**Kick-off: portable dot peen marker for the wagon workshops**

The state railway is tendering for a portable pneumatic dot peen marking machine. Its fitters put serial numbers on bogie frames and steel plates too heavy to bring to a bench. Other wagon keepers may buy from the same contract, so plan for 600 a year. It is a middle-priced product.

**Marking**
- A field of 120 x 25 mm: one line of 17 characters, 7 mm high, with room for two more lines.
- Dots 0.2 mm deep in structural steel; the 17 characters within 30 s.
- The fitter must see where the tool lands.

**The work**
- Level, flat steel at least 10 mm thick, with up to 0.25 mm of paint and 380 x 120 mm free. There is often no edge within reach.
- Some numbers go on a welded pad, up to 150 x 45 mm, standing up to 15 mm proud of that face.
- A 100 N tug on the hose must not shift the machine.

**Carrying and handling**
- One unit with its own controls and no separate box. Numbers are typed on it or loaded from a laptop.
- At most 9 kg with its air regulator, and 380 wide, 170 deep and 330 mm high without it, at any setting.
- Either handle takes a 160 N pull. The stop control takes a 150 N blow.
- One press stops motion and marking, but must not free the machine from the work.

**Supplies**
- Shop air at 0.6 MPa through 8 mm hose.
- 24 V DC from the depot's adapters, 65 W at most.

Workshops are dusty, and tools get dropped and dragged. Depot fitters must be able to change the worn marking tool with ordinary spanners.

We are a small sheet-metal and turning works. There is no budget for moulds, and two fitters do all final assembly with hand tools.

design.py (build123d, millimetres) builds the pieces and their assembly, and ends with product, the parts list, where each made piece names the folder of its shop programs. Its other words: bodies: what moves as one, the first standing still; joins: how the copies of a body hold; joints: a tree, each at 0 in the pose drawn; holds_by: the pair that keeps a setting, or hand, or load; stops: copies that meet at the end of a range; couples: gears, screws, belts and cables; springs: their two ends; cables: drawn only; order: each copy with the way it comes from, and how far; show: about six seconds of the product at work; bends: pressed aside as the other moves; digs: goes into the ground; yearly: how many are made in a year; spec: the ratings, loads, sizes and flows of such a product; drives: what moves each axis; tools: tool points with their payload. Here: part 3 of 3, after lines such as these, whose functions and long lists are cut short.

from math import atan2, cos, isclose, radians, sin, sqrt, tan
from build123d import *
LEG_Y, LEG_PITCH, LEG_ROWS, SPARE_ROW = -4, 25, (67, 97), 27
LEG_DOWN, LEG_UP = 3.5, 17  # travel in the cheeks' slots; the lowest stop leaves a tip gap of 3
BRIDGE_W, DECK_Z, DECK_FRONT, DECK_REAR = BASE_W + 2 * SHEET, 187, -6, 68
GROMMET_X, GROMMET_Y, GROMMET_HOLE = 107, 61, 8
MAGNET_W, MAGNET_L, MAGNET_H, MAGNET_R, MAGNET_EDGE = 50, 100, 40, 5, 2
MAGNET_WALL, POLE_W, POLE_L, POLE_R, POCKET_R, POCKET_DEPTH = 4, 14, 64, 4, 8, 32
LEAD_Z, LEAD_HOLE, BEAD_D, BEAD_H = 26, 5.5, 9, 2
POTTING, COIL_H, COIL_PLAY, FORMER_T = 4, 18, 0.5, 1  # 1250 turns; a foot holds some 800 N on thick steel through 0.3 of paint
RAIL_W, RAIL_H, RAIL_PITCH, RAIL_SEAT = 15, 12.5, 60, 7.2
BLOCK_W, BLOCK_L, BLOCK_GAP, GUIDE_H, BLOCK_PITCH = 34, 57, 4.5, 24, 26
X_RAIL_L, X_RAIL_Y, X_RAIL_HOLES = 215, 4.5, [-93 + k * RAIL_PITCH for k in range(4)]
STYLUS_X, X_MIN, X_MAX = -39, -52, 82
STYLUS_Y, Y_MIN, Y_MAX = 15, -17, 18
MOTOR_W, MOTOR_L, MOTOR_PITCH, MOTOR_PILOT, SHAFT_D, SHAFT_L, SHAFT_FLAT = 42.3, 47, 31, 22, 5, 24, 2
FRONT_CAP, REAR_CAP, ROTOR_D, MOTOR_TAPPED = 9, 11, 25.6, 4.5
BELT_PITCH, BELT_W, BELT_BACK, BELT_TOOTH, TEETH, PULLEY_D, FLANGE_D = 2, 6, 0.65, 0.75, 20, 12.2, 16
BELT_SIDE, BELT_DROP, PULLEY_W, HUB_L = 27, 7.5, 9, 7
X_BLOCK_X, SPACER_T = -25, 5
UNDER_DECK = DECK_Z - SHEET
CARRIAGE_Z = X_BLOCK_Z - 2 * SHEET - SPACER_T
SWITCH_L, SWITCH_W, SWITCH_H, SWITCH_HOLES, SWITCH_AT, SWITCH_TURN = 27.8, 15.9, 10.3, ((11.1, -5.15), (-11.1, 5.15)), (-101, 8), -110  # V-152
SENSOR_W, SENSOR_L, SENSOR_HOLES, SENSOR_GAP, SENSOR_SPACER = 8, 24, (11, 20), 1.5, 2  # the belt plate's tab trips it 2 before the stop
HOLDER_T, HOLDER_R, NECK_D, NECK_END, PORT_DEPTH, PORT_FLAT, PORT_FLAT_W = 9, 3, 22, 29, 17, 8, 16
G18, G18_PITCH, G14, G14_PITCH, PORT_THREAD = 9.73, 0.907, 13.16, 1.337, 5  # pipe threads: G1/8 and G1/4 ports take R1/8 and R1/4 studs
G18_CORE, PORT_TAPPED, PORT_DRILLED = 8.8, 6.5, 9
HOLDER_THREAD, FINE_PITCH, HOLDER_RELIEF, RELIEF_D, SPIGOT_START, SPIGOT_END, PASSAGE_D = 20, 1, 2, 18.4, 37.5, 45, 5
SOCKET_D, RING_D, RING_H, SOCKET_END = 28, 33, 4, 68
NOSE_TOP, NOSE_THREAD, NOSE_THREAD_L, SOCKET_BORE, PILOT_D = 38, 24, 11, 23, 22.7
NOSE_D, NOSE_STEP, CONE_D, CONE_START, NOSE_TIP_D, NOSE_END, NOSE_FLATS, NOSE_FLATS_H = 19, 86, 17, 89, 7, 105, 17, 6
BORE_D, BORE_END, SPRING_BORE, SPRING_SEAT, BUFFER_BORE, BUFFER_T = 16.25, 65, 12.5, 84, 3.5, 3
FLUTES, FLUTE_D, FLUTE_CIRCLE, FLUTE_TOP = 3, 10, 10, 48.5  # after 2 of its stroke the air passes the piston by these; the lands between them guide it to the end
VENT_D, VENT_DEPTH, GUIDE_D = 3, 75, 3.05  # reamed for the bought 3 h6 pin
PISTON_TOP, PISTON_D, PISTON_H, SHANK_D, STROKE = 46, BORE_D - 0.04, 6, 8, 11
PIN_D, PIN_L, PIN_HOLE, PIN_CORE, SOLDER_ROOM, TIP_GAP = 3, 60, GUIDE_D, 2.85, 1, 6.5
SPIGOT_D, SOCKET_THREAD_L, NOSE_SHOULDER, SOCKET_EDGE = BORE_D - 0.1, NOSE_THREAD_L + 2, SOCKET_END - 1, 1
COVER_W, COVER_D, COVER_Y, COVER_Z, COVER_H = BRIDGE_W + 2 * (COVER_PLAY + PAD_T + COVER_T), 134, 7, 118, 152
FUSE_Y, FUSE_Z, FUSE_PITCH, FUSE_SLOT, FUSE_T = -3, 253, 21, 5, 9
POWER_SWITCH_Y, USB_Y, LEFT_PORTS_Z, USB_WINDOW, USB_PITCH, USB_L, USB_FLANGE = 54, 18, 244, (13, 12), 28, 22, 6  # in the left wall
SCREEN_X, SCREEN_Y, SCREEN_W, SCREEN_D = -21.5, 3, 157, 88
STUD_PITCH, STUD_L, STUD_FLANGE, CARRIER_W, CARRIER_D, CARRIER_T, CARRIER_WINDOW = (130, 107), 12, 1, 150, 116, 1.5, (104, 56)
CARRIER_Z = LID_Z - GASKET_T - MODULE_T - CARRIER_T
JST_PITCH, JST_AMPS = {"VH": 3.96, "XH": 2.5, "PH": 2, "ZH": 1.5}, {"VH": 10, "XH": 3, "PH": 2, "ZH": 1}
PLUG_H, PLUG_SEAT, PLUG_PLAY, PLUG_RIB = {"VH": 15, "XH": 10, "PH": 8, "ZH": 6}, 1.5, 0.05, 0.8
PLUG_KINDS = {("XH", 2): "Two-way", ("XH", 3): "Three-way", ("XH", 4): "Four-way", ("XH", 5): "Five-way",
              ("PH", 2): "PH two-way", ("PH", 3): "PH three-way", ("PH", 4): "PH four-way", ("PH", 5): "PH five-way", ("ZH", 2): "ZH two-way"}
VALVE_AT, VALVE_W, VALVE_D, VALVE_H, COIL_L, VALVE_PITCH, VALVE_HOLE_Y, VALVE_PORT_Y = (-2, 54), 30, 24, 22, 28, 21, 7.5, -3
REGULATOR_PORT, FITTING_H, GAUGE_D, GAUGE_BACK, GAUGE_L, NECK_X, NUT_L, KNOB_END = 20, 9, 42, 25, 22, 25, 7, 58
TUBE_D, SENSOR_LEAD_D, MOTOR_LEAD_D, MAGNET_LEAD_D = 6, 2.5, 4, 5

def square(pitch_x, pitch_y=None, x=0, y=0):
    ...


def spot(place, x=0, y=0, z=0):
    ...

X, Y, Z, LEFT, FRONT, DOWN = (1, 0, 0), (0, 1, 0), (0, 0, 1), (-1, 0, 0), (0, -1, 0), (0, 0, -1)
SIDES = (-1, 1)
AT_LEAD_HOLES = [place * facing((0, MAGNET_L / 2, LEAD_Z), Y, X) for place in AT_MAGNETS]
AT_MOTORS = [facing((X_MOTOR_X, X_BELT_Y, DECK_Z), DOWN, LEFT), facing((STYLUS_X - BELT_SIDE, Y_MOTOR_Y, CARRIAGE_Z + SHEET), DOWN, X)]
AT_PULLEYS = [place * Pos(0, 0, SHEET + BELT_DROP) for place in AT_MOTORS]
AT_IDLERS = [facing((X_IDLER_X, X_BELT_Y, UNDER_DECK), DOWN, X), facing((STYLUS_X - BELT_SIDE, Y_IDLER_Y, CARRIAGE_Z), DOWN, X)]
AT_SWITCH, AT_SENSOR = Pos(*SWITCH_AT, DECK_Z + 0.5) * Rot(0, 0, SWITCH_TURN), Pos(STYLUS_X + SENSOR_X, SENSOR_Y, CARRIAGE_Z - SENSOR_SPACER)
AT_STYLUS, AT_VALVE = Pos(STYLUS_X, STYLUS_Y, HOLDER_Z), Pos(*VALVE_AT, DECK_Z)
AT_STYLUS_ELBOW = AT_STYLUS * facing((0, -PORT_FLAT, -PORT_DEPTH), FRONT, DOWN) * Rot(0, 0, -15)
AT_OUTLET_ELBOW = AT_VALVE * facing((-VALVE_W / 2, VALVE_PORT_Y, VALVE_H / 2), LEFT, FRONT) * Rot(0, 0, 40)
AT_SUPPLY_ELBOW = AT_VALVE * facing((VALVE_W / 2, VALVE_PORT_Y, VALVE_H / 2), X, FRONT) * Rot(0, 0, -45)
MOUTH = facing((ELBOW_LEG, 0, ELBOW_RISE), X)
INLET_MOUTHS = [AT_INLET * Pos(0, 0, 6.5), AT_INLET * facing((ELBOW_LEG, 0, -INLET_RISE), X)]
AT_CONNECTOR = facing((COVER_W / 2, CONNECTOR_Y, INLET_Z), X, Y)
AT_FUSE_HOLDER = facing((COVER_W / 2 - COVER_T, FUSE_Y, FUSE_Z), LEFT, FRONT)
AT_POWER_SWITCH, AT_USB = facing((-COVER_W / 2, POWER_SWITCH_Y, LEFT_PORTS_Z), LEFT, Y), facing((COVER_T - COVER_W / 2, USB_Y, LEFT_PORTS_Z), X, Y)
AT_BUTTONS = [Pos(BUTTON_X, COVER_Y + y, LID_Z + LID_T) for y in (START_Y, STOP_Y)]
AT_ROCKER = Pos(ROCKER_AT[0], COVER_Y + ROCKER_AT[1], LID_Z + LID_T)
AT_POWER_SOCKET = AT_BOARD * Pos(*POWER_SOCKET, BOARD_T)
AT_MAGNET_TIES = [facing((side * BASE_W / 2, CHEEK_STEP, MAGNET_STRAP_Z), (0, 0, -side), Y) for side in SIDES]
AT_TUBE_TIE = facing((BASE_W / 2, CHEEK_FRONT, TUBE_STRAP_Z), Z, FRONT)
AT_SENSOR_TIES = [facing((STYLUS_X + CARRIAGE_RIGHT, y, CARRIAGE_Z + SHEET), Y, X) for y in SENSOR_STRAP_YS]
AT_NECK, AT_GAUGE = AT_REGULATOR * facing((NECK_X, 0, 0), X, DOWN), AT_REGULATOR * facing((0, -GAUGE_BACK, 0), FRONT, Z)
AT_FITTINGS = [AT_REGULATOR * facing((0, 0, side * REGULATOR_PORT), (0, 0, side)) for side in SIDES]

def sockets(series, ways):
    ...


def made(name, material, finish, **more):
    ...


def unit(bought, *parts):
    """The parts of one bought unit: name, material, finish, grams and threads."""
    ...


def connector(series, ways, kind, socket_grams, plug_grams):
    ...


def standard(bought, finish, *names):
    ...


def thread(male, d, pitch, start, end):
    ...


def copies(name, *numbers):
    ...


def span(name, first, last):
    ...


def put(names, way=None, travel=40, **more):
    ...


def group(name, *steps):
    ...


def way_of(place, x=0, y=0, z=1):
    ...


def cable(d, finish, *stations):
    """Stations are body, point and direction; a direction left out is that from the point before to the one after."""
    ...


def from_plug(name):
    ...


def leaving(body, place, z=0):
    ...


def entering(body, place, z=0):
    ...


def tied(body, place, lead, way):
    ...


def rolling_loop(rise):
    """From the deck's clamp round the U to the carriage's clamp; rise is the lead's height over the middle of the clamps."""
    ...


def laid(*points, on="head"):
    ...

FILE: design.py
def magnet_lead(n, name, bow, *inside):
    side = SIDES[n]
    return cable(MAGNET_LEAD_D, "#8a8d92 plastic", from_plug(name), *laid(*inside),
                 ("head", (side * GROMMET_X, GROMMET_Y, DECK_Z + 2), DOWN), ("head", (side * GROMMET_X, GROMMET_Y, DECK_Z - 8), DOWN), *laid((side * 111, 47, 152), (side * 109, 34, 130)),
                 tied("head", AT_MAGNET_TIES[n], MAGNET_LEAD_D, (side * 0.6, 0, -0.8)), ("stand", (side * 127, 44, 88)), ("stand", (side * 140, bow, 50)), entering("stand", AT_LEAD_HOLES[n], BEAD_H),
                 entering("stand", AT_LEAD_HOLES[n], (POLE_L - MAGNET_L) / 2 + COIL_PLAY + FORMER_T))


YELLOW_ZINC, WHITE, BLACK, BLUE = "#b59f52 zinc steel", "#d9d9d6 paint", "black plastic", "#1f3fc4 plastic"
STEPPER = "stepper motor NEMA 17, 42 x 47, 1.8 degree, 1.3 A, 0.45 N m"
BLOCK_THREADS = [thread(False, 4, 0.7, (x, y, GUIDE_H), (x, y, GUIDE_H - 6)) for x, y in square(BLOCK_PITCH)]
ELBOW_THREAD = thread(True, G18, G18_PITCH, (0, 0, 0), (0, 0, -PORT_THREAD))
BUTTON_THREAD = thread(True, 16, 1, (0, 0, 0), (0, 0, -12))
MOTOR_PARTS = ("Stepper stator", "Stepper front cap", "Stepper rear cap", "Stepper rotor")
REGULATOR_PARTS = ["Regulator body-1", "Regulator bracket-1", "Regulator nut-1", "Regulator knob-1"]
GAUGE_PARTS = ["Gauge case-1", "Gauge dial-1", "Gauge pointer-1", "Gauge window-1"]
CONNECTORS = [(kind, n) for (series, ways), kind in PLUG_KINDS.items() for n in range(1, len(sockets(series, ways)) + 1)] + [("Power", 1)]
DEGREES_PER_MM = 360 / (TEETH * BELT_PITCH)

PIECES = {
    **made("Base", "mild steel S235", YELLOW_ZINC),
    **made("Bridge", "mild steel S235", YELLOW_ZINC),
    **made("Rear tie", "mild steel S235", YELLOW_ZINC),
    **made("Magnet bracket", "mild steel S235", YELLOW_ZINC),
    **made("Magnet body", "mild steel S235", "zinc steel"),
    **made("Carriage plate", "mild steel S235", YELLOW_ZINC),
    **made("Carriage spacer", "aluminium 5052-H32", "aluminium"),
    **made("Belt plate", "mild steel S235", YELLOW_ZINC),
    **made("Belt jaw", "mild steel S235", "zinc steel"),
    **made("Idler", "aluminium 6061-T6", "aluminium"),
    **made("Idler stud", "free-cutting steel 11SMnPb30", "zinc steel"),
    **made("Stylus holder", "aluminium 6061-T6", "aluminium", threads=[thread(True, HOLDER_THREAD, FINE_PITCH, (0, 0, -NECK_END - HOLDER_RELIEF), (0, 0, -SPIGOT_START))]),
    **made("Stylus socket", "aluminium 6061-T6", "aluminium", threads=[thread(False, HOLDER_THREAD, FINE_PITCH, (0, 0, -NECK_END), (0, 0, -NOSE_TOP)),
                                                                       thread(False, NOSE_THREAD, FINE_PITCH, (0, 0, -SOCKET_END), (0, 0, SOCKET_THREAD_L - SOCKET_END))]),
    **made("Stylus nose", "brass C360", "brass", threads=[thread(True, NOSE_THREAD, FINE_PITCH, (0, 0, -NOSE_SHOULDER), (0, 0, NOSE_THREAD_L - NOSE_SHOULDER))]),
    **made("Piston", "alloy steel 42CrMo4", "steel"),
    **made("Return spring", "spring steel", "steel"),
    **made("Cover shell", "steel DC01", WHITE),
    **made("Cover back", "steel DC01", WHITE),
    **made("Handle pad", "steel DC01", WHITE),
    **made("Top panel", "steel DC01", WHITE),
    **made("Screen gasket", "foam", "black foam"),
    **made("Screen carrier", "aluminium 5052-H32", "aluminium"),
    **made("Control board", "FR4", "green"),
    **unit("magnet coil 24 V 12 W, wound on a former", ("Magnet coil", "copper", "copper", 200)),
    **unit("epoxy potting compound", ("Potting", "epoxy", BLACK, 45)),
    **unit("RTV silicone sealant", ("Lead bead", "silicone", "white plastic", 0.1)),
    **unit("profile rail guide size 15, EGR15U x 215 with block EGH15CA", ("X rail", "steel", "steel", 265), ("X block", "steel", "blackened steel", 150, *BLOCK_THREADS)),
    **unit("profile rail guide size 15, EGR15U x 110 with block EGH15CA", ("Y rail", "steel", "steel", 135), ("Y block", "steel", "blackened steel", 150, *BLOCK_THREADS)),
    **unit(STEPPER, ("Stepper stator", "steel", "black paint", 190), ("Stepper rear cap", "aluminium", "aluminium", 35), ("Stepper rotor", "steel", "steel", 90),
           ("Stepper front cap", "aluminium", "aluminium", 35, *[thread(False, 3, 0.5, (x, y, 0), (x, y, -MOTOR_TAPPED)) for x, y in square(MOTOR_PITCH)])),
    **unit("timing pulley GT2, 20 teeth, bore 5", ("Pulley", "brass", "brass", 18, *[thread(False, 3, 0.5, (x * FLANGE_D / 2, y * FLANGE_D / 2, (PULLEY_W + HUB_L) / 2), (x * SHAFT_D / 2, y * SHAFT_D / 2, (PULLEY_W + HUB_L) / 2)) for x, y in ((1, 0), (0, 1))])),
    **unit("toothed belt GT2, 6 wide, 422 long, glass cord", ("X belt", "rubber", "black rubber", 4)),
    **unit("toothed belt GT2, 6 wide, 210 long, glass cord", ("Y belt", "rubber", "black rubber", 2)),
    **unit("ball bearing MR105ZZ 5 x 10 x 4", ("Bearing inner ring", "steel", "steel", 0.4), ("Bearing outer ring", "steel", "steel", 0.9)),
    **unit("nylon spacer 4.2 x 7 x 9.5", ("Stop sleeve", "PA6", "white plastic", 0.3)),
    **unit("weld stud M3x12, ISO 13918 PT", ("Screen stud", "steel", "steel", 0.7, thread(True, 3, 0.5, (0, 0, STUD_FLANGE), (0, 0, STUD_L)))),
    **unit("nylon spacer 3.2 x 5 x 6", ("Screen spacer", "PA6", "white plastic", 0.1)),
    **unit("steel spacer 3.2 x 7 x 2", ("Sensor spacer", "steel", "zinc steel", 0.5)),
    **unit("aluminium spacer 3.2 x 8 x 35", ("Clamp post", "aluminium", "aluminium", 4)),
    **unit("nylon P-clip cable clamp for 6.5 mm, hole 3.4", ("Lead clamp", "PA6", "white plastic", 0.6)),
    **{name: {"bought": f"nylon cable tie 2.5 x 100, for the {use}", "material": "PA6", "finish": "white plastic", "grams": 0.2, "flexible": True}
       for name, use in (("Magnet lead tie", "magnet lead"), ("Sensor lead tie", "sensor lead"), ("Tube tie", "air tube"), ("Lead anchor", "cord grip"))},

    **unit("rubber washer 3.5 x 12 x 3, NBR 90 Shore A", ("Buffer", "rubber NBR", "black rubber", 0.4)),
    **unit("rubber grommet 5 x 8 for 3 mm plate", ("Grommet", "rubber", "black rubber", 0.4)),
    **unit("lever microswitch V-152, home switch", ("X home switch", "PBT-GF30", BLACK, 7), ("X home switch lever", "stainless spring steel 301", "steel", 0.6)),
    **unit("inductive proximity home switch 8 x 8 x 24, side sensing 2.5 mm, NPN, 24 V", ("Y home switch", "PBT-GF30", BLACK, 6)),
    **unit("carbide marking pin 3 x 60, 90 degree point, 92 HRA", ("Marking pin", "tungsten carbide", "steel", 6)),
    **unit("solenoid valve 3/2, normally closed, G1/8, Cv 0.2, 24 V 5.4 W", ("Valve coil", "PA6-GF30", BLACK, 85),
           ("Valve body", "aluminium", "#1f8fa8 paint", 40, *[thread(False, G18, G18_PITCH, (side * VALVE_W / 2, VALVE_PORT_Y, VALVE_H / 2), (side * (VALVE_W / 2 - PORT_TAPPED), VALVE_PORT_Y, VALVE_H / 2)) for side in SIDES],
            thread(False, G18, G18_PITCH, (0, VALVE_PORT_Y, VALVE_H), (0, VALVE_PORT_Y, VALVE_H - PORT_TAPPED)))),
    **unit("sintered bronze exhaust silencer, R1/8 taper thread with sealant", ("Silencer", "sintered bronze", "brass", 7, ELBOW_THREAD)),
    **unit("push-in swivel elbow for 6 mm tube, R1/8 taper thread with sealant", ("Tube elbow", "PBT-GF30", BLACK, 12, ELBOW_THREAD), ("Tube elbow collet", "acetal (POM)", BLUE, 0.4)),
    **unit("push-in swivel elbow for 8 mm hose, R1/8 taper thread with sealant", ("Hose elbow", "PBT-GF30", BLACK, 14, ELBOW_THREAD), ("Hose elbow collet", "acetal (POM)", BLUE, 0.5)),
    **unit("push-in bulkhead elbow for 8 mm hose", ("Air inlet", "PBT-GF30", BLACK, 10, thread(True, 14, 1, (0, 0, 0), (0, 0, 6.5))), ("Air inlet collet", "acetal (POM)", BLUE, 0.5)),
    **unit("ring nut M14x1", ("Air inlet nut", "PBT-GF30", BLACK, 1, thread(False, 14, 1, (0, 0, 0), (0, 0, 3)))),
    **unit("push-in fitting for 8 mm hose, R1/4 taper thread with sealant", ("Straight fitting", "brass", "brass", 13, thread(True, G14, G14_PITCH, (0, 0, 0), (0, 0, -7))), ("Straight fitting collet", "acetal (POM)", BLUE, 0.5)),
    **unit("air pressure regulator AR2000, G1/4, 0.05 to 0.85 MPa, with bracket", ("Regulator bracket", "steel", YELLOW_ZINC, 22), ("Regulator nut", "acetal (POM)", "#c81e28 plastic", 4), ("Regulator knob", "acetal (POM)", BLACK, 14),
           ("Regulator body", "aluminium", "black paint", 130, thread(False, G18, G18_PITCH, (0, -19, 0), (0, -12, 0)), *[thread(False, G14, G14_PITCH, (0, 0, side * REGULATOR_PORT), (0, 0, side * 11)) for side in SIDES])),
    **unit("pressure gauge 40 mm, 0 to 1 MPa, R1/8 taper thread", ("Gauge case", "steel", "black paint", 45, thread(True, G18, G18_PITCH, (0, 0, 19 - GAUGE_BACK), (0, 0, 19 - GAUGE_BACK - PORT_THREAD))),
           ("Gauge dial", "aluminium", "white paint", 2), ("Gauge pointer", "aluminium", "black paint", 0.1), ("Gauge window", "PC", "clear", 1.5)),
    **unit("bridge handle 110 long, holes 90 apart", ("Handle", "PA6-GF30", BLACK, 28)),
    **unit("screw cap for the bridge handle", ("Handle cap", "HDPE", BLACK, 0.3)),
    **unit("rubber foot 19 x 11 with steel washer", ("Bumper", "rubber", "black rubber", 3)),
    **unit("GX16 DC power inlet socket, 2 poles, 24 V 7 A", ("Power connector", "brass", "chrome", 10, thread(True, 16, 1, (0, 0, 0), (0, 0, -8))), ("Power connector insert", "bakelite", BLACK, 2)),
    **unit("panel nut M16x1", ("Panel nut", "brass", "chrome", 3, thread(False, 16, 1, (0, 0, 0), (0, 0, 3)))),
    **unit("chassis fuse holder for 5 x 20", ("Fuse holder", "PA6-GF30 V0", BLACK, 5, *[thread(False, 3, 0.5, (side * FUSE_PITCH / 2, 0, 0), (side * FUSE_PITCH / 2, 0, 4.5)) for side in SIDES])),
    **unit("fuse 5 x 20, T 3.15 A", ("Fuse", "glass", "chrome", 1)),
    **unit("7 inch serial touch screen module, 5 V 2.5 W", ("Touch screen", "steel", "#55585c plastic", 210)),
    **unit("stepper driver module DRV8825, 24 V 1.5 A", ("Stepper driver", "FR4", "#5a2d82 plastic", 4)),
    **{name: piece for (series, ways), kind in PLUG_KINDS.items() for name, piece in connector(series, ways, kind, (ways + 1) / 10, ways / 10).items()},
    **connector("VH", 2, "Power", 0.8, 0.8),
    **unit("push button 16 mm, green, normally open", ("Start button", "PA6", BLACK, 5, BUTTON_THREAD), ("Start button cap", "PC", "#10a868 plastic", 1)),
    **unit("stop push button 16 mm, red, normally closed, 24 V 5 A", ("Stop button", "PA6", BLACK, 5, BUTTON_THREAD), ("Stop button cap", "PC", "#d42832 plastic", 1)),
    **unit("snap-in rocker switch 24 x 21, 6 A", ("Magnet switch", "PA6", BLACK, 6), ("Magnet switch key", "PA6", BLACK, 1)),
    **unit("snap-in rocker power switch 24 x 21, 10 A", ("Power switch", "PA6", BLACK, 6), ("Power switch key", "PA6", BLACK, 1)),
    **unit("USB-B panel socket with lead, two M3 ears 28 apart", ("USB socket", "PVC", BLACK, 12, *[thread(False, 3, 0.5, (side * USB_PITCH / 2, 0, 0), (side * USB_PITCH / 2, 0, USB_FLANGE)) for side in SIDES])),
    "Nose seal": {"bought": "ORING 13.5x1.5", "material": "rubber NBR"},
    "Seat ring": {"bought": "ORING 7x2", "material": "rubber NBR"},
    **standard("ISO4762 M8x16", "blackened steel", "Magnet screw"),
    **standard("ISO4762 M4x10", "blackened steel", "Leg screw", "Rail screw"),
    **standard("ISO4762 M4x12", "blackened steel", "Stop screw"),
    **standard("ISO4762 M4x16", "blackened steel", "Holder screw", "Handle screw"),
    **standard("ISO7380 M4x16", "blackened steel", "Carriage screw"),
    **standard("ISO4762 M3x5", "blackened steel", "Fuse holder screw", "Deck clamp screw"),
    **standard("ISO4762 M3x6", "blackened steel", "Motor screw"),
    **standard("ISO4762 M3x8", "blackened steel", "Jaw screw"),
    **standard("ISO4762 M3x14", "blackened steel", "Switch screw", "Sensor screw"),
    **standard("ISO4762 M3x20", "blackened steel", "Valve screw"),
    **standard("ISO4762 M3x40", "blackened steel", "Clamp post screw"),
    **standard("ISO2338 4x16", "steel", "Block dowel"),
    **standard("ISO2338 3x6", "steel", "Rail dowel"),
    **standard("ISO7045 M3x6", "zinc steel", "Panel screw", "Board screw", "USB screw"),
    **standard("ISO7045 M3x8", "zinc steel", "Bumper screw", "Rear screw"),
    **standard("ISO4026 M3x4", "blackened steel", "Set screw"),
    **standard("ISO7089 M8", "zinc steel", "Magnet washer", "Idler washer"),
    **standard("ISO7089 M4", "zinc steel", "Leg washer"),
    **standard("ISO7089 M3", "zinc steel", "Switch washer"),
    **standard("ISO4032 M8", "zinc steel", "Idler nut"),
    **standard("ISO4032 M3", "zinc steel", "Screen nut"),
    **standard("DIN6799 3.2", "blackened steel", "E-clip"),
    **standard("CLINCH M3", "zinc steel", "Clinch nut"),
    **standard("STANDOFF M3x8", "zinc steel", "Tie standoff", "Board standoff"),
}
PIECES["X home switch lever"]["flexible"] = True  # it swings on a hinge against the switch's own spring


def drive_parts(n):
    """What the drive of slide n adds to the link that carries it."""
    return [*[f"{name}-{n}" for name in (*MOTOR_PARTS[:3], "Idler stud", "E-clip", "Idler washer", "Idler nut")], *span("Motor screw", 4 * n - 3, 4 * n),
            *[copy for name in ("Bearing inner ring", "Stop sleeve", "Stop screw") for copy in copies(name, 2 * n - 1, 2 * n)]]


def belt_clamp(n):
    return [f"Belt plate-{n}", f"Belt jaw-{n}", *copies("Jaw screw", 2 * n - 1, 2 * n)]


def idler_steps(n):
    bearings = [[f"Bearing inner ring-{k}", f"Bearing outer ring-{k}"] for k in (2 * n - 1, 2 * n)]
    return [group(f"idler wheel {n}", put(f"Idler-{n}"), put(bearings[0], DOWN, 15), put(bearings[1], DOWN, 15)),
            group(f"idler {n}", put(f"Idler stud-{n}"), put(f"@idler wheel {n}", DOWN, 20), put(f"E-clip-{n}", LEFT, 12))]


def drive_steps(n):
    """Motor, pulley and idler onto the plate that carries them."""
    return [put([f"{name}-{n}" for name in MOTOR_PARTS], Z, 40), put(span("Motor screw", 4 * n - 3, 4 * n), DOWN, 20), put(f"Pulley-{n}", DOWN, 30),
            put(f"Set screw-{2 * n - 1}", way_of(AT_PULLEYS[n - 1], 1, 0, 0), 8), put(f"Set screw-{2 * n}", way_of(AT_PULLEYS[n - 1], 0, 1, 0), 8),
            put(f"@idler {n}", DOWN, 30), put(f"Idler washer-{n}", Z, 15), put(f"Idler nut-{n}", Z, 15)]


product = {
    "name": "Portable pneumatic dot peen marking machine",
    "yearly": 600,
    "pieces": PIECES,
    "bodies": {
        "stand": ["Base-1"],  # with brackets and magnets; the regulator is tied to it by nothing but its hose
        "head": ["Bridge-1", "Rear tie-1", *span("Tie standoff", 1, 2), *span("Grommet", 1, 2), "X rail-1", *span("Rail screw", 1, 4), *drive_parts(1), "X belt-1",
                 "X home switch-1", "X home switch lever-1", *span("Switch washer", 1, 2), *span("Switch screw", 1, 2),
                 "Valve body-1", "Valve coil-1", "Silencer-1", *span("Valve screw", 1, 2), "Tube elbow-2", "Tube elbow collet-2", "Hose elbow-1", "Hose elbow collet-1",
                 "Lead clamp-1", "Deck clamp screw-1", *span("Magnet lead tie", 1, 2), "Tube tie-1", "Power switch-1", "Power switch key-1", "USB socket-1", *span("USB screw", 1, 2),
                 "Cover shell-1", "Cover back-1", *span("Handle pad", 1, 2), *span("Clinch nut", 1, 8), *span("Handle", 1, 2), *span("Rear screw", 1, 2),
                 "Air inlet-1", "Air inlet nut-1", *span("Air inlet collet", 1, 2), "Power connector-1", "Power connector insert-1", *span("Panel nut", 1, 3),
                 "Fuse holder-1", "Fuse-1", *span("Fuse holder screw", 1, 2), "Top panel-1", "Screen gasket-1", "Touch screen-1", "Screen carrier-1", "Control board-1",
                 *[copy for name in ("Bumper", "Bumper screw", "Handle screw", "Handle cap", "Panel screw", "Screen stud", "Screen spacer", "Screen nut", "Board standoff", "Board screw") for copy in span(name, 1, 4)],
                 *span("Stepper driver", 1, 2), *[f"{kind} {half}-{n}" for kind, n in CONNECTORS for half in ("socket", "plug")],
                 "Start button-1", "Start button cap-1", "Stop button-1", "Stop button cap-1", "Magnet switch-1", "Magnet switch key-1"],
        "x carriage": ["X block-1", *belt_clamp(1), "Carriage spacer-1", "Carriage plate-1", *span("Carriage screw", 1, 4), "Y rail-1", *span("Rail screw", 5, 6), *drive_parts(2), "Y belt-1",
                       "Y home switch-1", "Lead clamp-2", "Clamp post-1", "Clamp post screw-1",
                       *[copy for name in ("Block dowel", "Rail dowel", "Sensor spacer", "Sensor screw", "Sensor lead tie") for copy in span(name, 1, 2)]],
        "y carriage": ["Y block-1", *belt_clamp(2), "Stylus holder-1", *span("Holder screw", 1, 4), "Stylus socket-1", "Stylus nose-1", "Nose seal-1", "Seat ring-1", "Return spring-1", "Buffer-1",
                       "Tube elbow-1", "Tube elbow collet-1"],
        "hammer": ["Piston-1", "Marking pin-1"],
        **{f"{axis} rotor": [f"Stepper rotor-{n}", f"Pulley-{n}", *copies("Set screw", 2 * n - 1, 2 * n)] for n, axis in enumerate("xy", 1)},
        **{f"{axis} idler": [f"Idler-{n}", *copies("Bearing outer ring", 2 * n - 1, 2 * n)] for n, axis in enumerate("xy", 1)},
    },
    # Medium threadlocker holds the screws of both slides and the stylus, the set screws, the idler nuts and the socket's thread.
    # The nose is changed in service, so it is fitted dry and tightened by its flats to 6 N m: 1.2 kN against some 400 N of a blow on the buffer.
    "joins": [
        ["Rear tie-1", "Bridge-1", "weld"],  # MIG fillets
        ["Cover back-1", "Cover shell-1", "weld"],  # TIG corner seams, ground flush
        *[[pad, "Cover shell-1", "weld"] for pad in span("Handle pad", 1, 2)],  # spot welds
        ["Marking pin-1", "Piston-1", "solder"],  # silver braze by induction, in a fixture that holds pin and head on one axis
        *[[f"{part}-{n}", f"Magnet body-{n}", "glue"] for part in ("Magnet coil", "Lead anchor", "Potting") for n in (1, 2)],  # one pour of epoxy, which also fills the room round the coil, the lead and its anchor
        *[[f"Lead bead-{n}", f"Magnet body-{n}", "glue"] for n in (1, 2)],
        *[[f"{kind} dowel-{n}", "Carriage plate-1", "press"] for kind in ("Block", "Rail") for n in (1, 2)],
        *[[f"Bearing outer ring-{k}", f"Idler-{(k + 1) // 2}", "press"] for k in range(1, 5)],
        *[[copy, "Rear tie-1", "press"] for copy in span("Tie standoff", 1, 2)],
        *[[copy, "Cover shell-1", "press"] for copy in span("Clinch nut", 1, 8)],
        *[[copy, "Top panel-1", "weld"] for copy in span("Screen stud", 1, 4)],  # stud welds
        *[["Screen gasket-1", copy, "glue"] for copy in ("Top panel-1", "Touch screen-1")],  # adhesive on both faces
        *[[copy, "Screen carrier-1", "press"] for copy in span("Board standoff", 1, 4)],
        *[[copy, "Control board-1", "solder"] for copy in (*span("Stepper driver", 1, 2), *[f"{kind} socket-{n}" for kind, n in CONNECTORS])],
        *[[f"Handle cap-{k}", f"Handle-{(k + 1) // 2}", "press"] for k in range(1, 5)],
        *[[copy, "Bridge-1", "tie"] for copy in (*span("Magnet lead tie", 1, 2), "Tube tie-1")],
        *[[copy, "Carriage plate-1", "tie"] for copy in span("Sensor lead tie", 1, 2)],
        ["Magnet switch-1", "Top panel-1", "snap"],
        ["Power switch-1", "Cover shell-1", "snap"],
        ["Fuse-1", "Fuse holder-1", "snap"],
    ],
    "joints": [
        {"name": "leg setting", "type": "slide", "on": "stand", "moves": "head", "at": [0, LEG_Y, LEG_ROWS[1]], "axis": Z, "range": [-LEG_DOWN, LEG_UP], "holds_by": ["Bridge-1", "Magnet bracket-1"]},
        {"name": "x", "type": "slide", "on": "head", "moves": "x carriage", "at": [STYLUS_X + X_BLOCK_X, X_RAIL_Y, UNDER_DECK - RAIL_H], "axis": X, "range": [X_MIN - STYLUS_X, X_MAX - STYLUS_X]},
        {"name": "y", "type": "slide", "on": "x carriage", "moves": "y carriage", "at": [STYLUS_X, STYLUS_Y, CARRIAGE_Z - RAIL_H], "axis": Y, "range": [Y_MIN - STYLUS_Y, Y_MAX - STYLUS_Y]},
        {"name": "pin", "type": "slide", "on": "y carriage", "moves": "hammer", "at": spot(AT_STYLUS, z=-FLUTE_TOP), "axis": DOWN, "range": [0, STROKE]},
        *[{"name": f"{axis} {wheel}", "type": "hinge", "on": link, "moves": f"{axis} {wheel}", "at": spot(places[n], z=drop), "axis": Z}
          for n, (axis, link) in enumerate((("x", "head"), ("y", "x carriage"))) for wheel, places, drop in (("rotor", AT_PULLEYS, 0), ("idler", AT_IDLERS, BELT_DROP))],
    ],
    "stops": [
        {"joint": "leg setting", "at": -LEG_DOWN, "between": ["Bridge-1", "Leg screw-3"]},
        {"joint": "leg setting", "at": LEG_UP, "between": ["Bridge-1", "Leg screw-1"]},
        {"joint": "x", "at": X_MIN - STYLUS_X, "between": ["X block-1", "Stop sleeve-1"]},
        {"joint": "x", "at": X_MAX - STYLUS_X, "between": ["X block-1", "Stop sleeve-2"]},
        {"joint": "y", "at": Y_MIN - STYLUS_Y, "between": ["Y block-1", "Stop sleeve-3"]},
        {"joint": "y", "at": Y_MAX - STYLUS_Y, "between": ["Y block-1", "Stop sleeve-4"]},
        {"joint": "pin", "at": 0, "between": ["Piston-1", "Seat ring-1"]},
        {"joint": "pin", "at": STROKE, "between": ["Piston-1", "Buffer-1"]},
    ],
    "couples": [
        *[{"follows": f"{axis} rotor", "drive": axis, "ratio": -DEGREES_PER_MM, "between": [f"Pulley-{n}", f"Belt jaw-{n}"], "belt": f"{axis.upper()} belt-1"} for n, axis in enumerate("xy", 1)],
        *[{"follows": f"{axis} idler", "drive": f"{axis} rotor", "between": [f"Idler-{n}", f"Pulley-{n}"], "belt": f"{axis.upper()} belt-1"} for n, axis in enumerate("xy", 1)],
    ],
    "springs": [{"copy": "Return spring-1", "from": ["y carriage", spot(AT_STYLUS, z=-SPRING_SEAT)], "to": ["hammer", spot(AT_STYLUS, z=-PISTON_TOP - PISTON_H)]}],
    "bends": [["X home switch lever-1", "Stepper rear cap-2"]],  # the Y motor's cap swings the lever on its hinge
    "drives": [
        {"joint": "x", "by": ["Stepper stator-1", "Stepper rotor-1"], "rated": 60, "peak": 70, "speed": 80},
        {"joint": "y", "by": ["Stepper stator-2", "Stepper rotor-2"], "rated": 60, "peak": 70, "speed": 80},
        {"joint": "pin", "by": ["Stylus nose-1", "Piston-1"], "rated": 100, "peak": 110, "speed": 2600},  # 124 N at 0.6 MPa less the spring; from 210 strokes a second at a tip gap of 3 to 110 at 10
    ],
    "tools": [{"on": "Marking pin-1", "at": [STYLUS_X, STYLUS_Y, TIP_GAP], "payload_kg": 0}],  # it carries nothing but its own stylus
    "digs": ["Marking pin-1"],
    # Rails: 24 V from an outside 6 A adapter by the GX16 connector, a 3.15 A fuse and the power switch (2.6 A at most); 5 V 1 A from the converter on the board; 3.3 V from its regulator;
    # 3 V from a coin cell for the clock. Resettable fuses on the board guard the leads to each magnet (1.1 A), the valve (0.5 A) and the Y home switch (0.1 A).
    # X and Y steppers: one DRV8825 module each on 24 V, 1.3 A a phase and short-circuit proof, by four-core leads. No brakes and no encoders.
    # Valve: 24 V 0.23 A, low-side MOSFET with a flyback diode, two-core lead.
    # Magnets: 24 V 0.5 A each through the rocker, with a flyback diode, by the grey two-core cables.
    # X home switch (two cores) and Y home switch (24 V, three cores): filtered inputs of the controller.
    # Start: an input. Stop: normally closed, in the 24 V line of both drivers and the valve; when it opens they are cut off, the controller senses it, and the magnets stay on.
    # Touch screen: 5 V 0.5 A and serial lines by a flat cable.
    # USB: a screened four-core lead from the socket in the left wall; fonts, logos and jobs are kept in a flash memory on the board.
    # Plugs: VH for the supply; XH 2 magnets, 3 rocker, 4 motors, 5 stop; PH 2 valve, 3 Y home, 4 screen, 5 USB; ZH 2 start and X home.
    # Air: regulator, 8 mm hose, bulkhead inlet, 8 mm hose, valve, 6 mm tube, stylus, flutes and vents in the nose; the valve exhausts by its silencer.
    # Every lead from the frame or the cover to the board has a service loop: the panel lifts 120 or more, or stands on the rear rim, with all plugs in.
    "cables": [
        cable(8, "#12a5ee plastic", leaving("stand", AT_FITTINGS[1], FITTING_H), ("stand", (207, 10, 112)), ("head", (197, 22, 167)), ("head", (175, 31, 214)), entering("head", INLET_MOUTHS[0])),
        cable(8, "#12a5ee plastic", leaving("head", INLET_MOUTHS[1]), *laid((90, -10, 240), (61, -11, 229), (39, 13, 222)), entering("head", AT_SUPPLY_ELBOW * MOUTH)),
        cable(TUBE_D, "#1240c0 plastic", leaving("head", AT_OUTLET_ELBOW * MOUTH), *laid((-25, 16, 216), (10, -6, 210), (64, -27, 211), (97, -42, 203), (112, -46, 185)),
              tied("head", AT_TUBE_TIE, TUBE_D, DOWN), ("head", (101, -44, 122)), ("head", (76, -38, 68), (-0.6, 0.1, -0.8)), ("y carriage", (-29, -16, 54), (-0.6, 0, 0.8)),
              entering("y carriage", AT_STYLUS_ELBOW * MOUTH)),
        magnet_lead(0, "left magnet", 66, (6, 22, 219), (-18, -9, 223), (-62, -6, 231), (-94, 23, 231), (-106, 50, 216)),
        magnet_lead(1, "right magnet", 68, (15, 28, 221), (16, -3, 218), (35, -13, 220), (53, 2, 217), (62, 41, 215), (75, 57, 214), (97, 62, 206)),
        cable(MOTOR_LEAD_D, "black rubber", from_plug("x motor"), *laid((-26, 37, 225), (-43, 18, 229), (-32, -3, 236), (-6, -4, 236), (25, 15, 230), (46, 27, 228)),
              ("head", spot(AT_MOTORS[0], MOTOR_W / 2 + 2, 0, REAR_CAP / 2 - MOTOR_L), X)),
        cable(MOTOR_LEAD_D, "black rubber", from_plug("y motor"), *laid((-26, -29, 221), (-66, -18, 223), (-76, 2, 212), (-58, 10, 196), (-14, 11, 197)), *rolling_loop(SENSOR_LEAD_D / 2),
              ("x carriage", spot(AT_MOTORS[1], MOTOR_W / 2 + 2, 0, REAR_CAP / 2 - MOTOR_L), LEFT)),
        cable(SENSOR_LEAD_D, "black rubber", from_plug("y home"), *laid((-43, -30, 224), (-77, -18, 228), (-81, 7, 205), (-51, 6, 191), (-11, 10, 190)), *rolling_loop(-MOTOR_LEAD_D / 2),
              *laid((-42, -36, 170), (-29, -35, 157), (-21, -27, 155), on="x carriage"), *[tied("x carriage", place, SENSOR_LEAD_D, Y) for place in AT_SENSOR_TIES],
              *laid((-28, 59, 160), (-58, 70, 153), (-75, 63, 146), on="x carriage"), ("x carriage", spot(AT_SENSOR, 0, SENSOR_L, -SENSOR_W / 2), FRONT)),
        cable(2, "#e0508c plastic", from_plug("x home"), *laid((-50, -33, 227), (-83, -37, 220), (-89, -4, 218), (-59, 25, 207), (-58, 40, 199), (-73, 43, 192)),
              ("head", spot(AT_SWITCH, -SWITCH_L / 2 - 3, 5, SWITCH_H / 2), way_of(AT_SWITCH, 1, 0, 0))),
        cable(2.5, "black rubber", from_plug("valve"), *laid((-44, 43, 225), (-72, 38, 213), (-79, 19, 214), (-58, 5, 222), (-24, 17, 229)), ("head", spot(AT_VALVE, -6, -VALVE_D / 2 - COIL_L / 2, VALVE_H + 1.5), DOWN)),
        cable(3.5, "black rubber", from_plug("usb"), *laid((-52, 49, 222), (-54, 59, 201), (-72, 51, 192), (-82, 35, 206), (-85, 22, 234)), entering("head", AT_USB, USB_L)),
        cable(2.5, "#10a868 plastic", from_plug("start"), *laid((-33, -20, 220), (8, -6, 227), (49, 5, 242), (70, 9, 247)), ("head", spot(AT_BUTTONS[0], -3.3, 0, -22), X)),
        cable(2.5, "#d42832 plastic", from_plug("stop"), *laid((41, 15, 231), (52, 29, 233), (67, 38, 243)), ("head", spot(AT_BUTTONS[1], -3.3, 0, -22), X)),
        cable(3, "black rubber", from_plug("rocker"), *laid((21, -31, 229), (55, -31, 242)), ("head", spot(AT_ROCKER, -4.4, 0, -17), X)),
        cable(2, "#d42832 plastic", ("head", spot(AT_FUSE_HOLDER, FUSE_PITCH / 2 + 3, -9, FUSE_T / 2), DOWN), *laid((116, -7, 229), (115, 20, 225), (113, 41, 234), (111, 54, 246)), ("head", spot(AT_CONNECTOR, -3, 0, -11), X)),
        cable(2, "#d42832 plastic", ("head", spot(AT_FUSE_HOLDER, -FUSE_PITCH / 2 - 3, -9, FUSE_T / 2), DOWN), *laid((118, 20, 229), (112, 51, 223), (83, 68, 228), (0, 68, 238), (-76, 60, 243)),
              ("head", spot(AT_POWER_SWITCH, 4, 0, -19), LEFT)),
        cable(2, "#d42832 plastic", ("head", spot(AT_POWER_SOCKET, -JST_PITCH["VH"] / 2, 0, PLUG_H["VH"]), DOWN), *laid((21, -17, 224), (17, 9, 225), (5, 36, 231), (-19, 59, 233), (-50, 64, 236), (-84, 53, 242)),
              ("head", spot(AT_POWER_SWITCH, -4, 0, -19), LEFT)),
        cable(2, "black rubber", ("head", spot(AT_POWER_SOCKET, JST_PITCH["VH"] / 2, 0, PLUG_H["VH"]), DOWN), *laid((34, -31, 221), (51, -32, 221), (62, -18, 234), (60, 18, 244), (68, 45, 246), (86, 59, 247)),
              ("head", spot(AT_CONNECTOR, 3, 0, -11), X)),
        cable(1.2, "grey plastic", from_plug("screen"), ("head", (-87, COVER_Y, 236)), ("head", (-94, COVER_Y, 247), Z), ("head", (-84, COVER_Y, CARRIER_Z - 2.7), X),
              ("head", (SCREEN_X + 8 - CARRIER_WINDOW[0] / 2, COVER_Y, CARRIER_Z - 2.7), X)),
    ],
    # The carriage is pulled forward until its dowels meet the X block, and the Y rail is pushed against its own, before their screws are tightened.
    # The belts are endless, and are looped over the flanges with the idlers slack. Each stud is then drawn along its slot and tightened by its key, the Y one through the deck's hole,
    # while an open spanner holds the nut from behind.
    # The plugs go in with their leads while the panel stands upright on the cover's rear rim
    "order": [
        *[group(f"magnet {n}", put(f"Magnet body-{n}"), put(f"Lead anchor-{n}", in_place="tied"), put(f"Magnet coil-{n}", DOWN), put(f"Lead bead-{n}", in_place="poured"),
                put(f"Potting-{n}", in_place="poured")) for n in (1, 2)],
        *idler_steps(1), *idler_steps(2),
        group("carriage", put("Carriage plate-1"), put(span("Block dowel", 1, 2), Z, 20), put(span("Rail dowel", 1, 2), DOWN, 10), *drive_steps(2),
              put(span("Sensor spacer", 1, 2), DOWN, 20), put("Y home switch-1", DOWN, 20), put(span("Sensor screw", 1, 2), DOWN, 20), put(span("Sensor lead tie", 1, 2), in_place="tied"),
              put("Clamp post-1", Z, 20), put("Lead clamp-2", Z, 20), put("Clamp post screw-1", Z, 50), put("Carriage spacer-1", Z, 55), put("Belt plate-1", Z, 55)),
        group("hammer", put("Piston-1"), put("Marking pin-1", DOWN, 20)),
        group("cartridge", put("Stylus nose-1"), put("Buffer-1", Z, 55), put("Return spring-1", Z, 50), put("@hammer", Z, 85)),
        group("holder", put("Stylus holder-1"), put("Nose seal-1", DOWN, 10), put("Seat ring-1", DOWN, 10), put(["Tube elbow-1", "Tube elbow collet-1"], FRONT, 15)),
        group("valve", put(["Valve body-1", "Valve coil-1"]), put(["Tube elbow-2", "Tube elbow collet-2"], LEFT, 15), put(["Hose elbow-1", "Hose elbow collet-1"], X, 15), put("Silencer-1", Z, 15)),
        group("gantry", put("Bridge-1"), put("Rear tie-1", Y, 20), put(span("Tie standoff", 1, 2), FRONT, 15), put(span("Grommet", 1, 2), Z, 10),
              put(["X rail-1", "X block-1"], DOWN, 160), put(span("Rail screw", 3, 4), DOWN, 25), put(span("Rail screw", 1, 2), DOWN, 25, aside={"X block-1": [90, 0, 0]}),
              put(span("Stop sleeve", 1, 2), DOWN, 20), put(span("Stop screw", 1, 2), DOWN, 20), *drive_steps(1), put("X belt-1", in_place="threaded"),
              put("@carriage", DOWN, 160), put(span("Carriage screw", 1, 4), DOWN, 25), put("Belt jaw-1", path=[[0, -2, 0], [70, 0, 0], [0, 0, -40]]), put(span("Jaw screw", 1, 2), Y, 15),
              put(["Y rail-1", "Y block-1"], DOWN, 40), put("Rail screw-5", DOWN, 25), put("Rail screw-6", DOWN, 25, aside={"Y block-1": [0, -30, 0]}),
              put(span("Stop sleeve", 3, 4), DOWN, 20), put(span("Stop screw", 3, 4), DOWN, 20), put("Y belt-1", in_place="threaded"),
              put("Belt plate-2", DOWN, 40), put("Belt jaw-2", path=[[2, 0, 0], [0, -25, 0], [0, 0, -40]]), put(span("Jaw screw", 3, 4), LEFT, 10),
              put("@holder", DOWN, 30), put(span("Holder screw", 1, 4), DOWN, 25), put("Stylus socket-1", DOWN, 30), put("@cartridge", DOWN, 40),
              put(span("Switch washer", 1, 2), Z, 10), put(["X home switch-1", "X home switch lever-1"], Z, 20), put(span("Switch screw", 1, 2), Z, 20),
              put("@valve", Z, 30), put(span("Valve screw", 1, 2), Z, 30), put("Lead clamp-1", Z, 20), put("Deck clamp screw-1", Z, 15), put("Tube tie-1", in_place="tied")),
        group("cover", put("Cover shell-1"), put(span("Clinch nut", 1, 4), Y, 140), put(span("Clinch nut", 7, 8), DOWN, 160), put(span("Clinch nut", 5, 6), path=[[0, 0, -5], [0, 140, 0]]),
              put("Handle pad-1", X, 20), put("Handle pad-2", LEFT, 20), put("Cover back-1", Y, 20),
              put(["Power switch-1", "Power switch key-1"], LEFT, 25), put("USB socket-1", X, 20), put(span("USB screw", 1, 2), LEFT, 10),
              put(span("Bumper", 1, 4), FRONT, 15), put(span("Bumper screw", 1, 4), FRONT, 20),
              put(["Air inlet-1", *span("Air inlet collet", 1, 2)], LEFT, 20), put("Air inlet nut-1", X, 15),
              put(["Power connector-1", "Power connector insert-1"], X, 20), put("Panel nut-1", LEFT, 15),
              put("Fuse holder-1", path=[[-12, 0, 0], [0, -25, 0], [-20, 0, 0], [0, 0, 40]]), put(span("Fuse holder screw", 1, 2), X, 10), put("Fuse-1", path=[[-20, 0, 0], [0, 0, 30]])),
        group("board", put("Control board-1"), put(span("Stepper driver", 1, 2), DOWN, 15), *[put([f"{kind} socket-{n}", f"{kind} plug-{n}"], DOWN, 15) for kind, n in CONNECTORS]),
        group("carrier", put("Screen carrier-1"), put(span("Board standoff", 1, 4), Z, 15)),
        group("panel", put("Top panel-1"), put(span("Screen stud", 1, 4), DOWN, 20), put("Screen gasket-1", DOWN, 20), put("Touch screen-1", DOWN, 20), put(span("Screen spacer", 1, 4), DOWN, 20),
              put("@carrier", DOWN, 20), put(span("Screen nut", 1, 4), DOWN, 15), put("@board", DOWN, 20), put(span("Board screw", 1, 4), DOWN, 15),
              put(["Start button-1", "Start button cap-1"], Z, 30), put(["Stop button-1", "Stop button cap-1"], Z, 30), put(span("Panel nut", 2, 3), DOWN, 30), put(["Magnet switch-1", "Magnet switch key-1"], Z, 25)),
        group("regulator", put(REGULATOR_PARTS), put(GAUGE_PARTS, way_of(AT_GAUGE), 15),
              *[put([f"Straight fitting-{n}", f"Straight fitting collet-{n}"], way_of(place), 15) for n, place in enumerate(AT_FITTINGS, 1)]),
        put("Base-1"), put("@gantry", Z, 110), put("Magnet bracket-1", LEFT, 20), put("Magnet bracket-2", X, 20),
        put(span("Leg washer", 1, 4), LEFT, 10), put(span("Leg screw", 1, 4), LEFT, 20), put(span("Leg washer", 5, 8), X, 10), put(span("Leg screw", 5, 8), X, 20),
        put("@magnet 1", LEFT, 60), put("@magnet 2", X, 60), put(span("Magnet washer", 1, 4), Z, 10), put(span("Magnet screw", 1, 4), Z, 25), put(span("Magnet lead tie", 1, 2), in_place="tied"),
        put("@cover", path=[[0, 0, 10], [0, -4.5, 0], [0, 0, 130]]), put(span("Rear screw", 1, 2), Y, 15),
        put("Handle-1", LEFT, 20), put(span("Handle screw", 1, 2), LEFT, 45), put("Handle-2", X, 20), put(span("Handle screw", 3, 4), X, 45),
        put(span("Handle cap", 1, 2), LEFT, 25), put(span("Handle cap", 3, 4), X, 25),
        put("@panel", Z, 50), put(span("Panel screw", 1, 4), Z, 15), put("@regulator", Z, 80),
    ],
    "show": [
        *[{"move": {"x": x, "y": y, "pin": pin}, "seconds": seconds} for x, y, pin, seconds in (
            (-8, -4, 0, 0.4), (-8, -4, TIP_GAP, 0.1), (-8, -28, TIP_GAP, 0.4), (10, -28, TIP_GAP, 0.3), (10, -28, 0, 0.1),
            (50, -4, 0, 0.5), (50, -4, TIP_GAP, 0.1), (60, -28, TIP_GAP, 0.4), (70, -4, TIP_GAP, 0.4), (70, -4, 0, 0.1),
            (98, -4, 0, 0.5), (98, -4, TIP_GAP, 0.1), (116, -4, TIP_GAP, 0.3), (104, -28, TIP_GAP, 0.4), (104, -28, 0, 0.1), (0, 0, 0, 1.4))],
    ],
    "spec": {
        "grams": 8000,
        "volts": 24, "watts": 65,
        "loads": [{"on": "Top panel-1", "newtons": 150, "way": DOWN, "at": spot(AT_BUTTONS[1])},  # a hand's full force on the stop button
                  *[{"on": f"Handle-{n}", "newtons": 160, "way": Z} for n in (1, 2)]],  # twice the machine's weight on one handle
        # The valve shuts the air off; the seat ring holds it only until the pressure lifts the piston
        "flows": [{"of": "air", "bar": 6, "in": spot(AT_STYLUS_ELBOW * MOUTH, z=-8), "out": spot(AT_STYLUS, NOSE_D / 2 - 1.5, 0, -VENT_DEPTH), "open": {"pin": STROKE}, "shut": {"pin": 0}, "bore": 2}],
    },
}
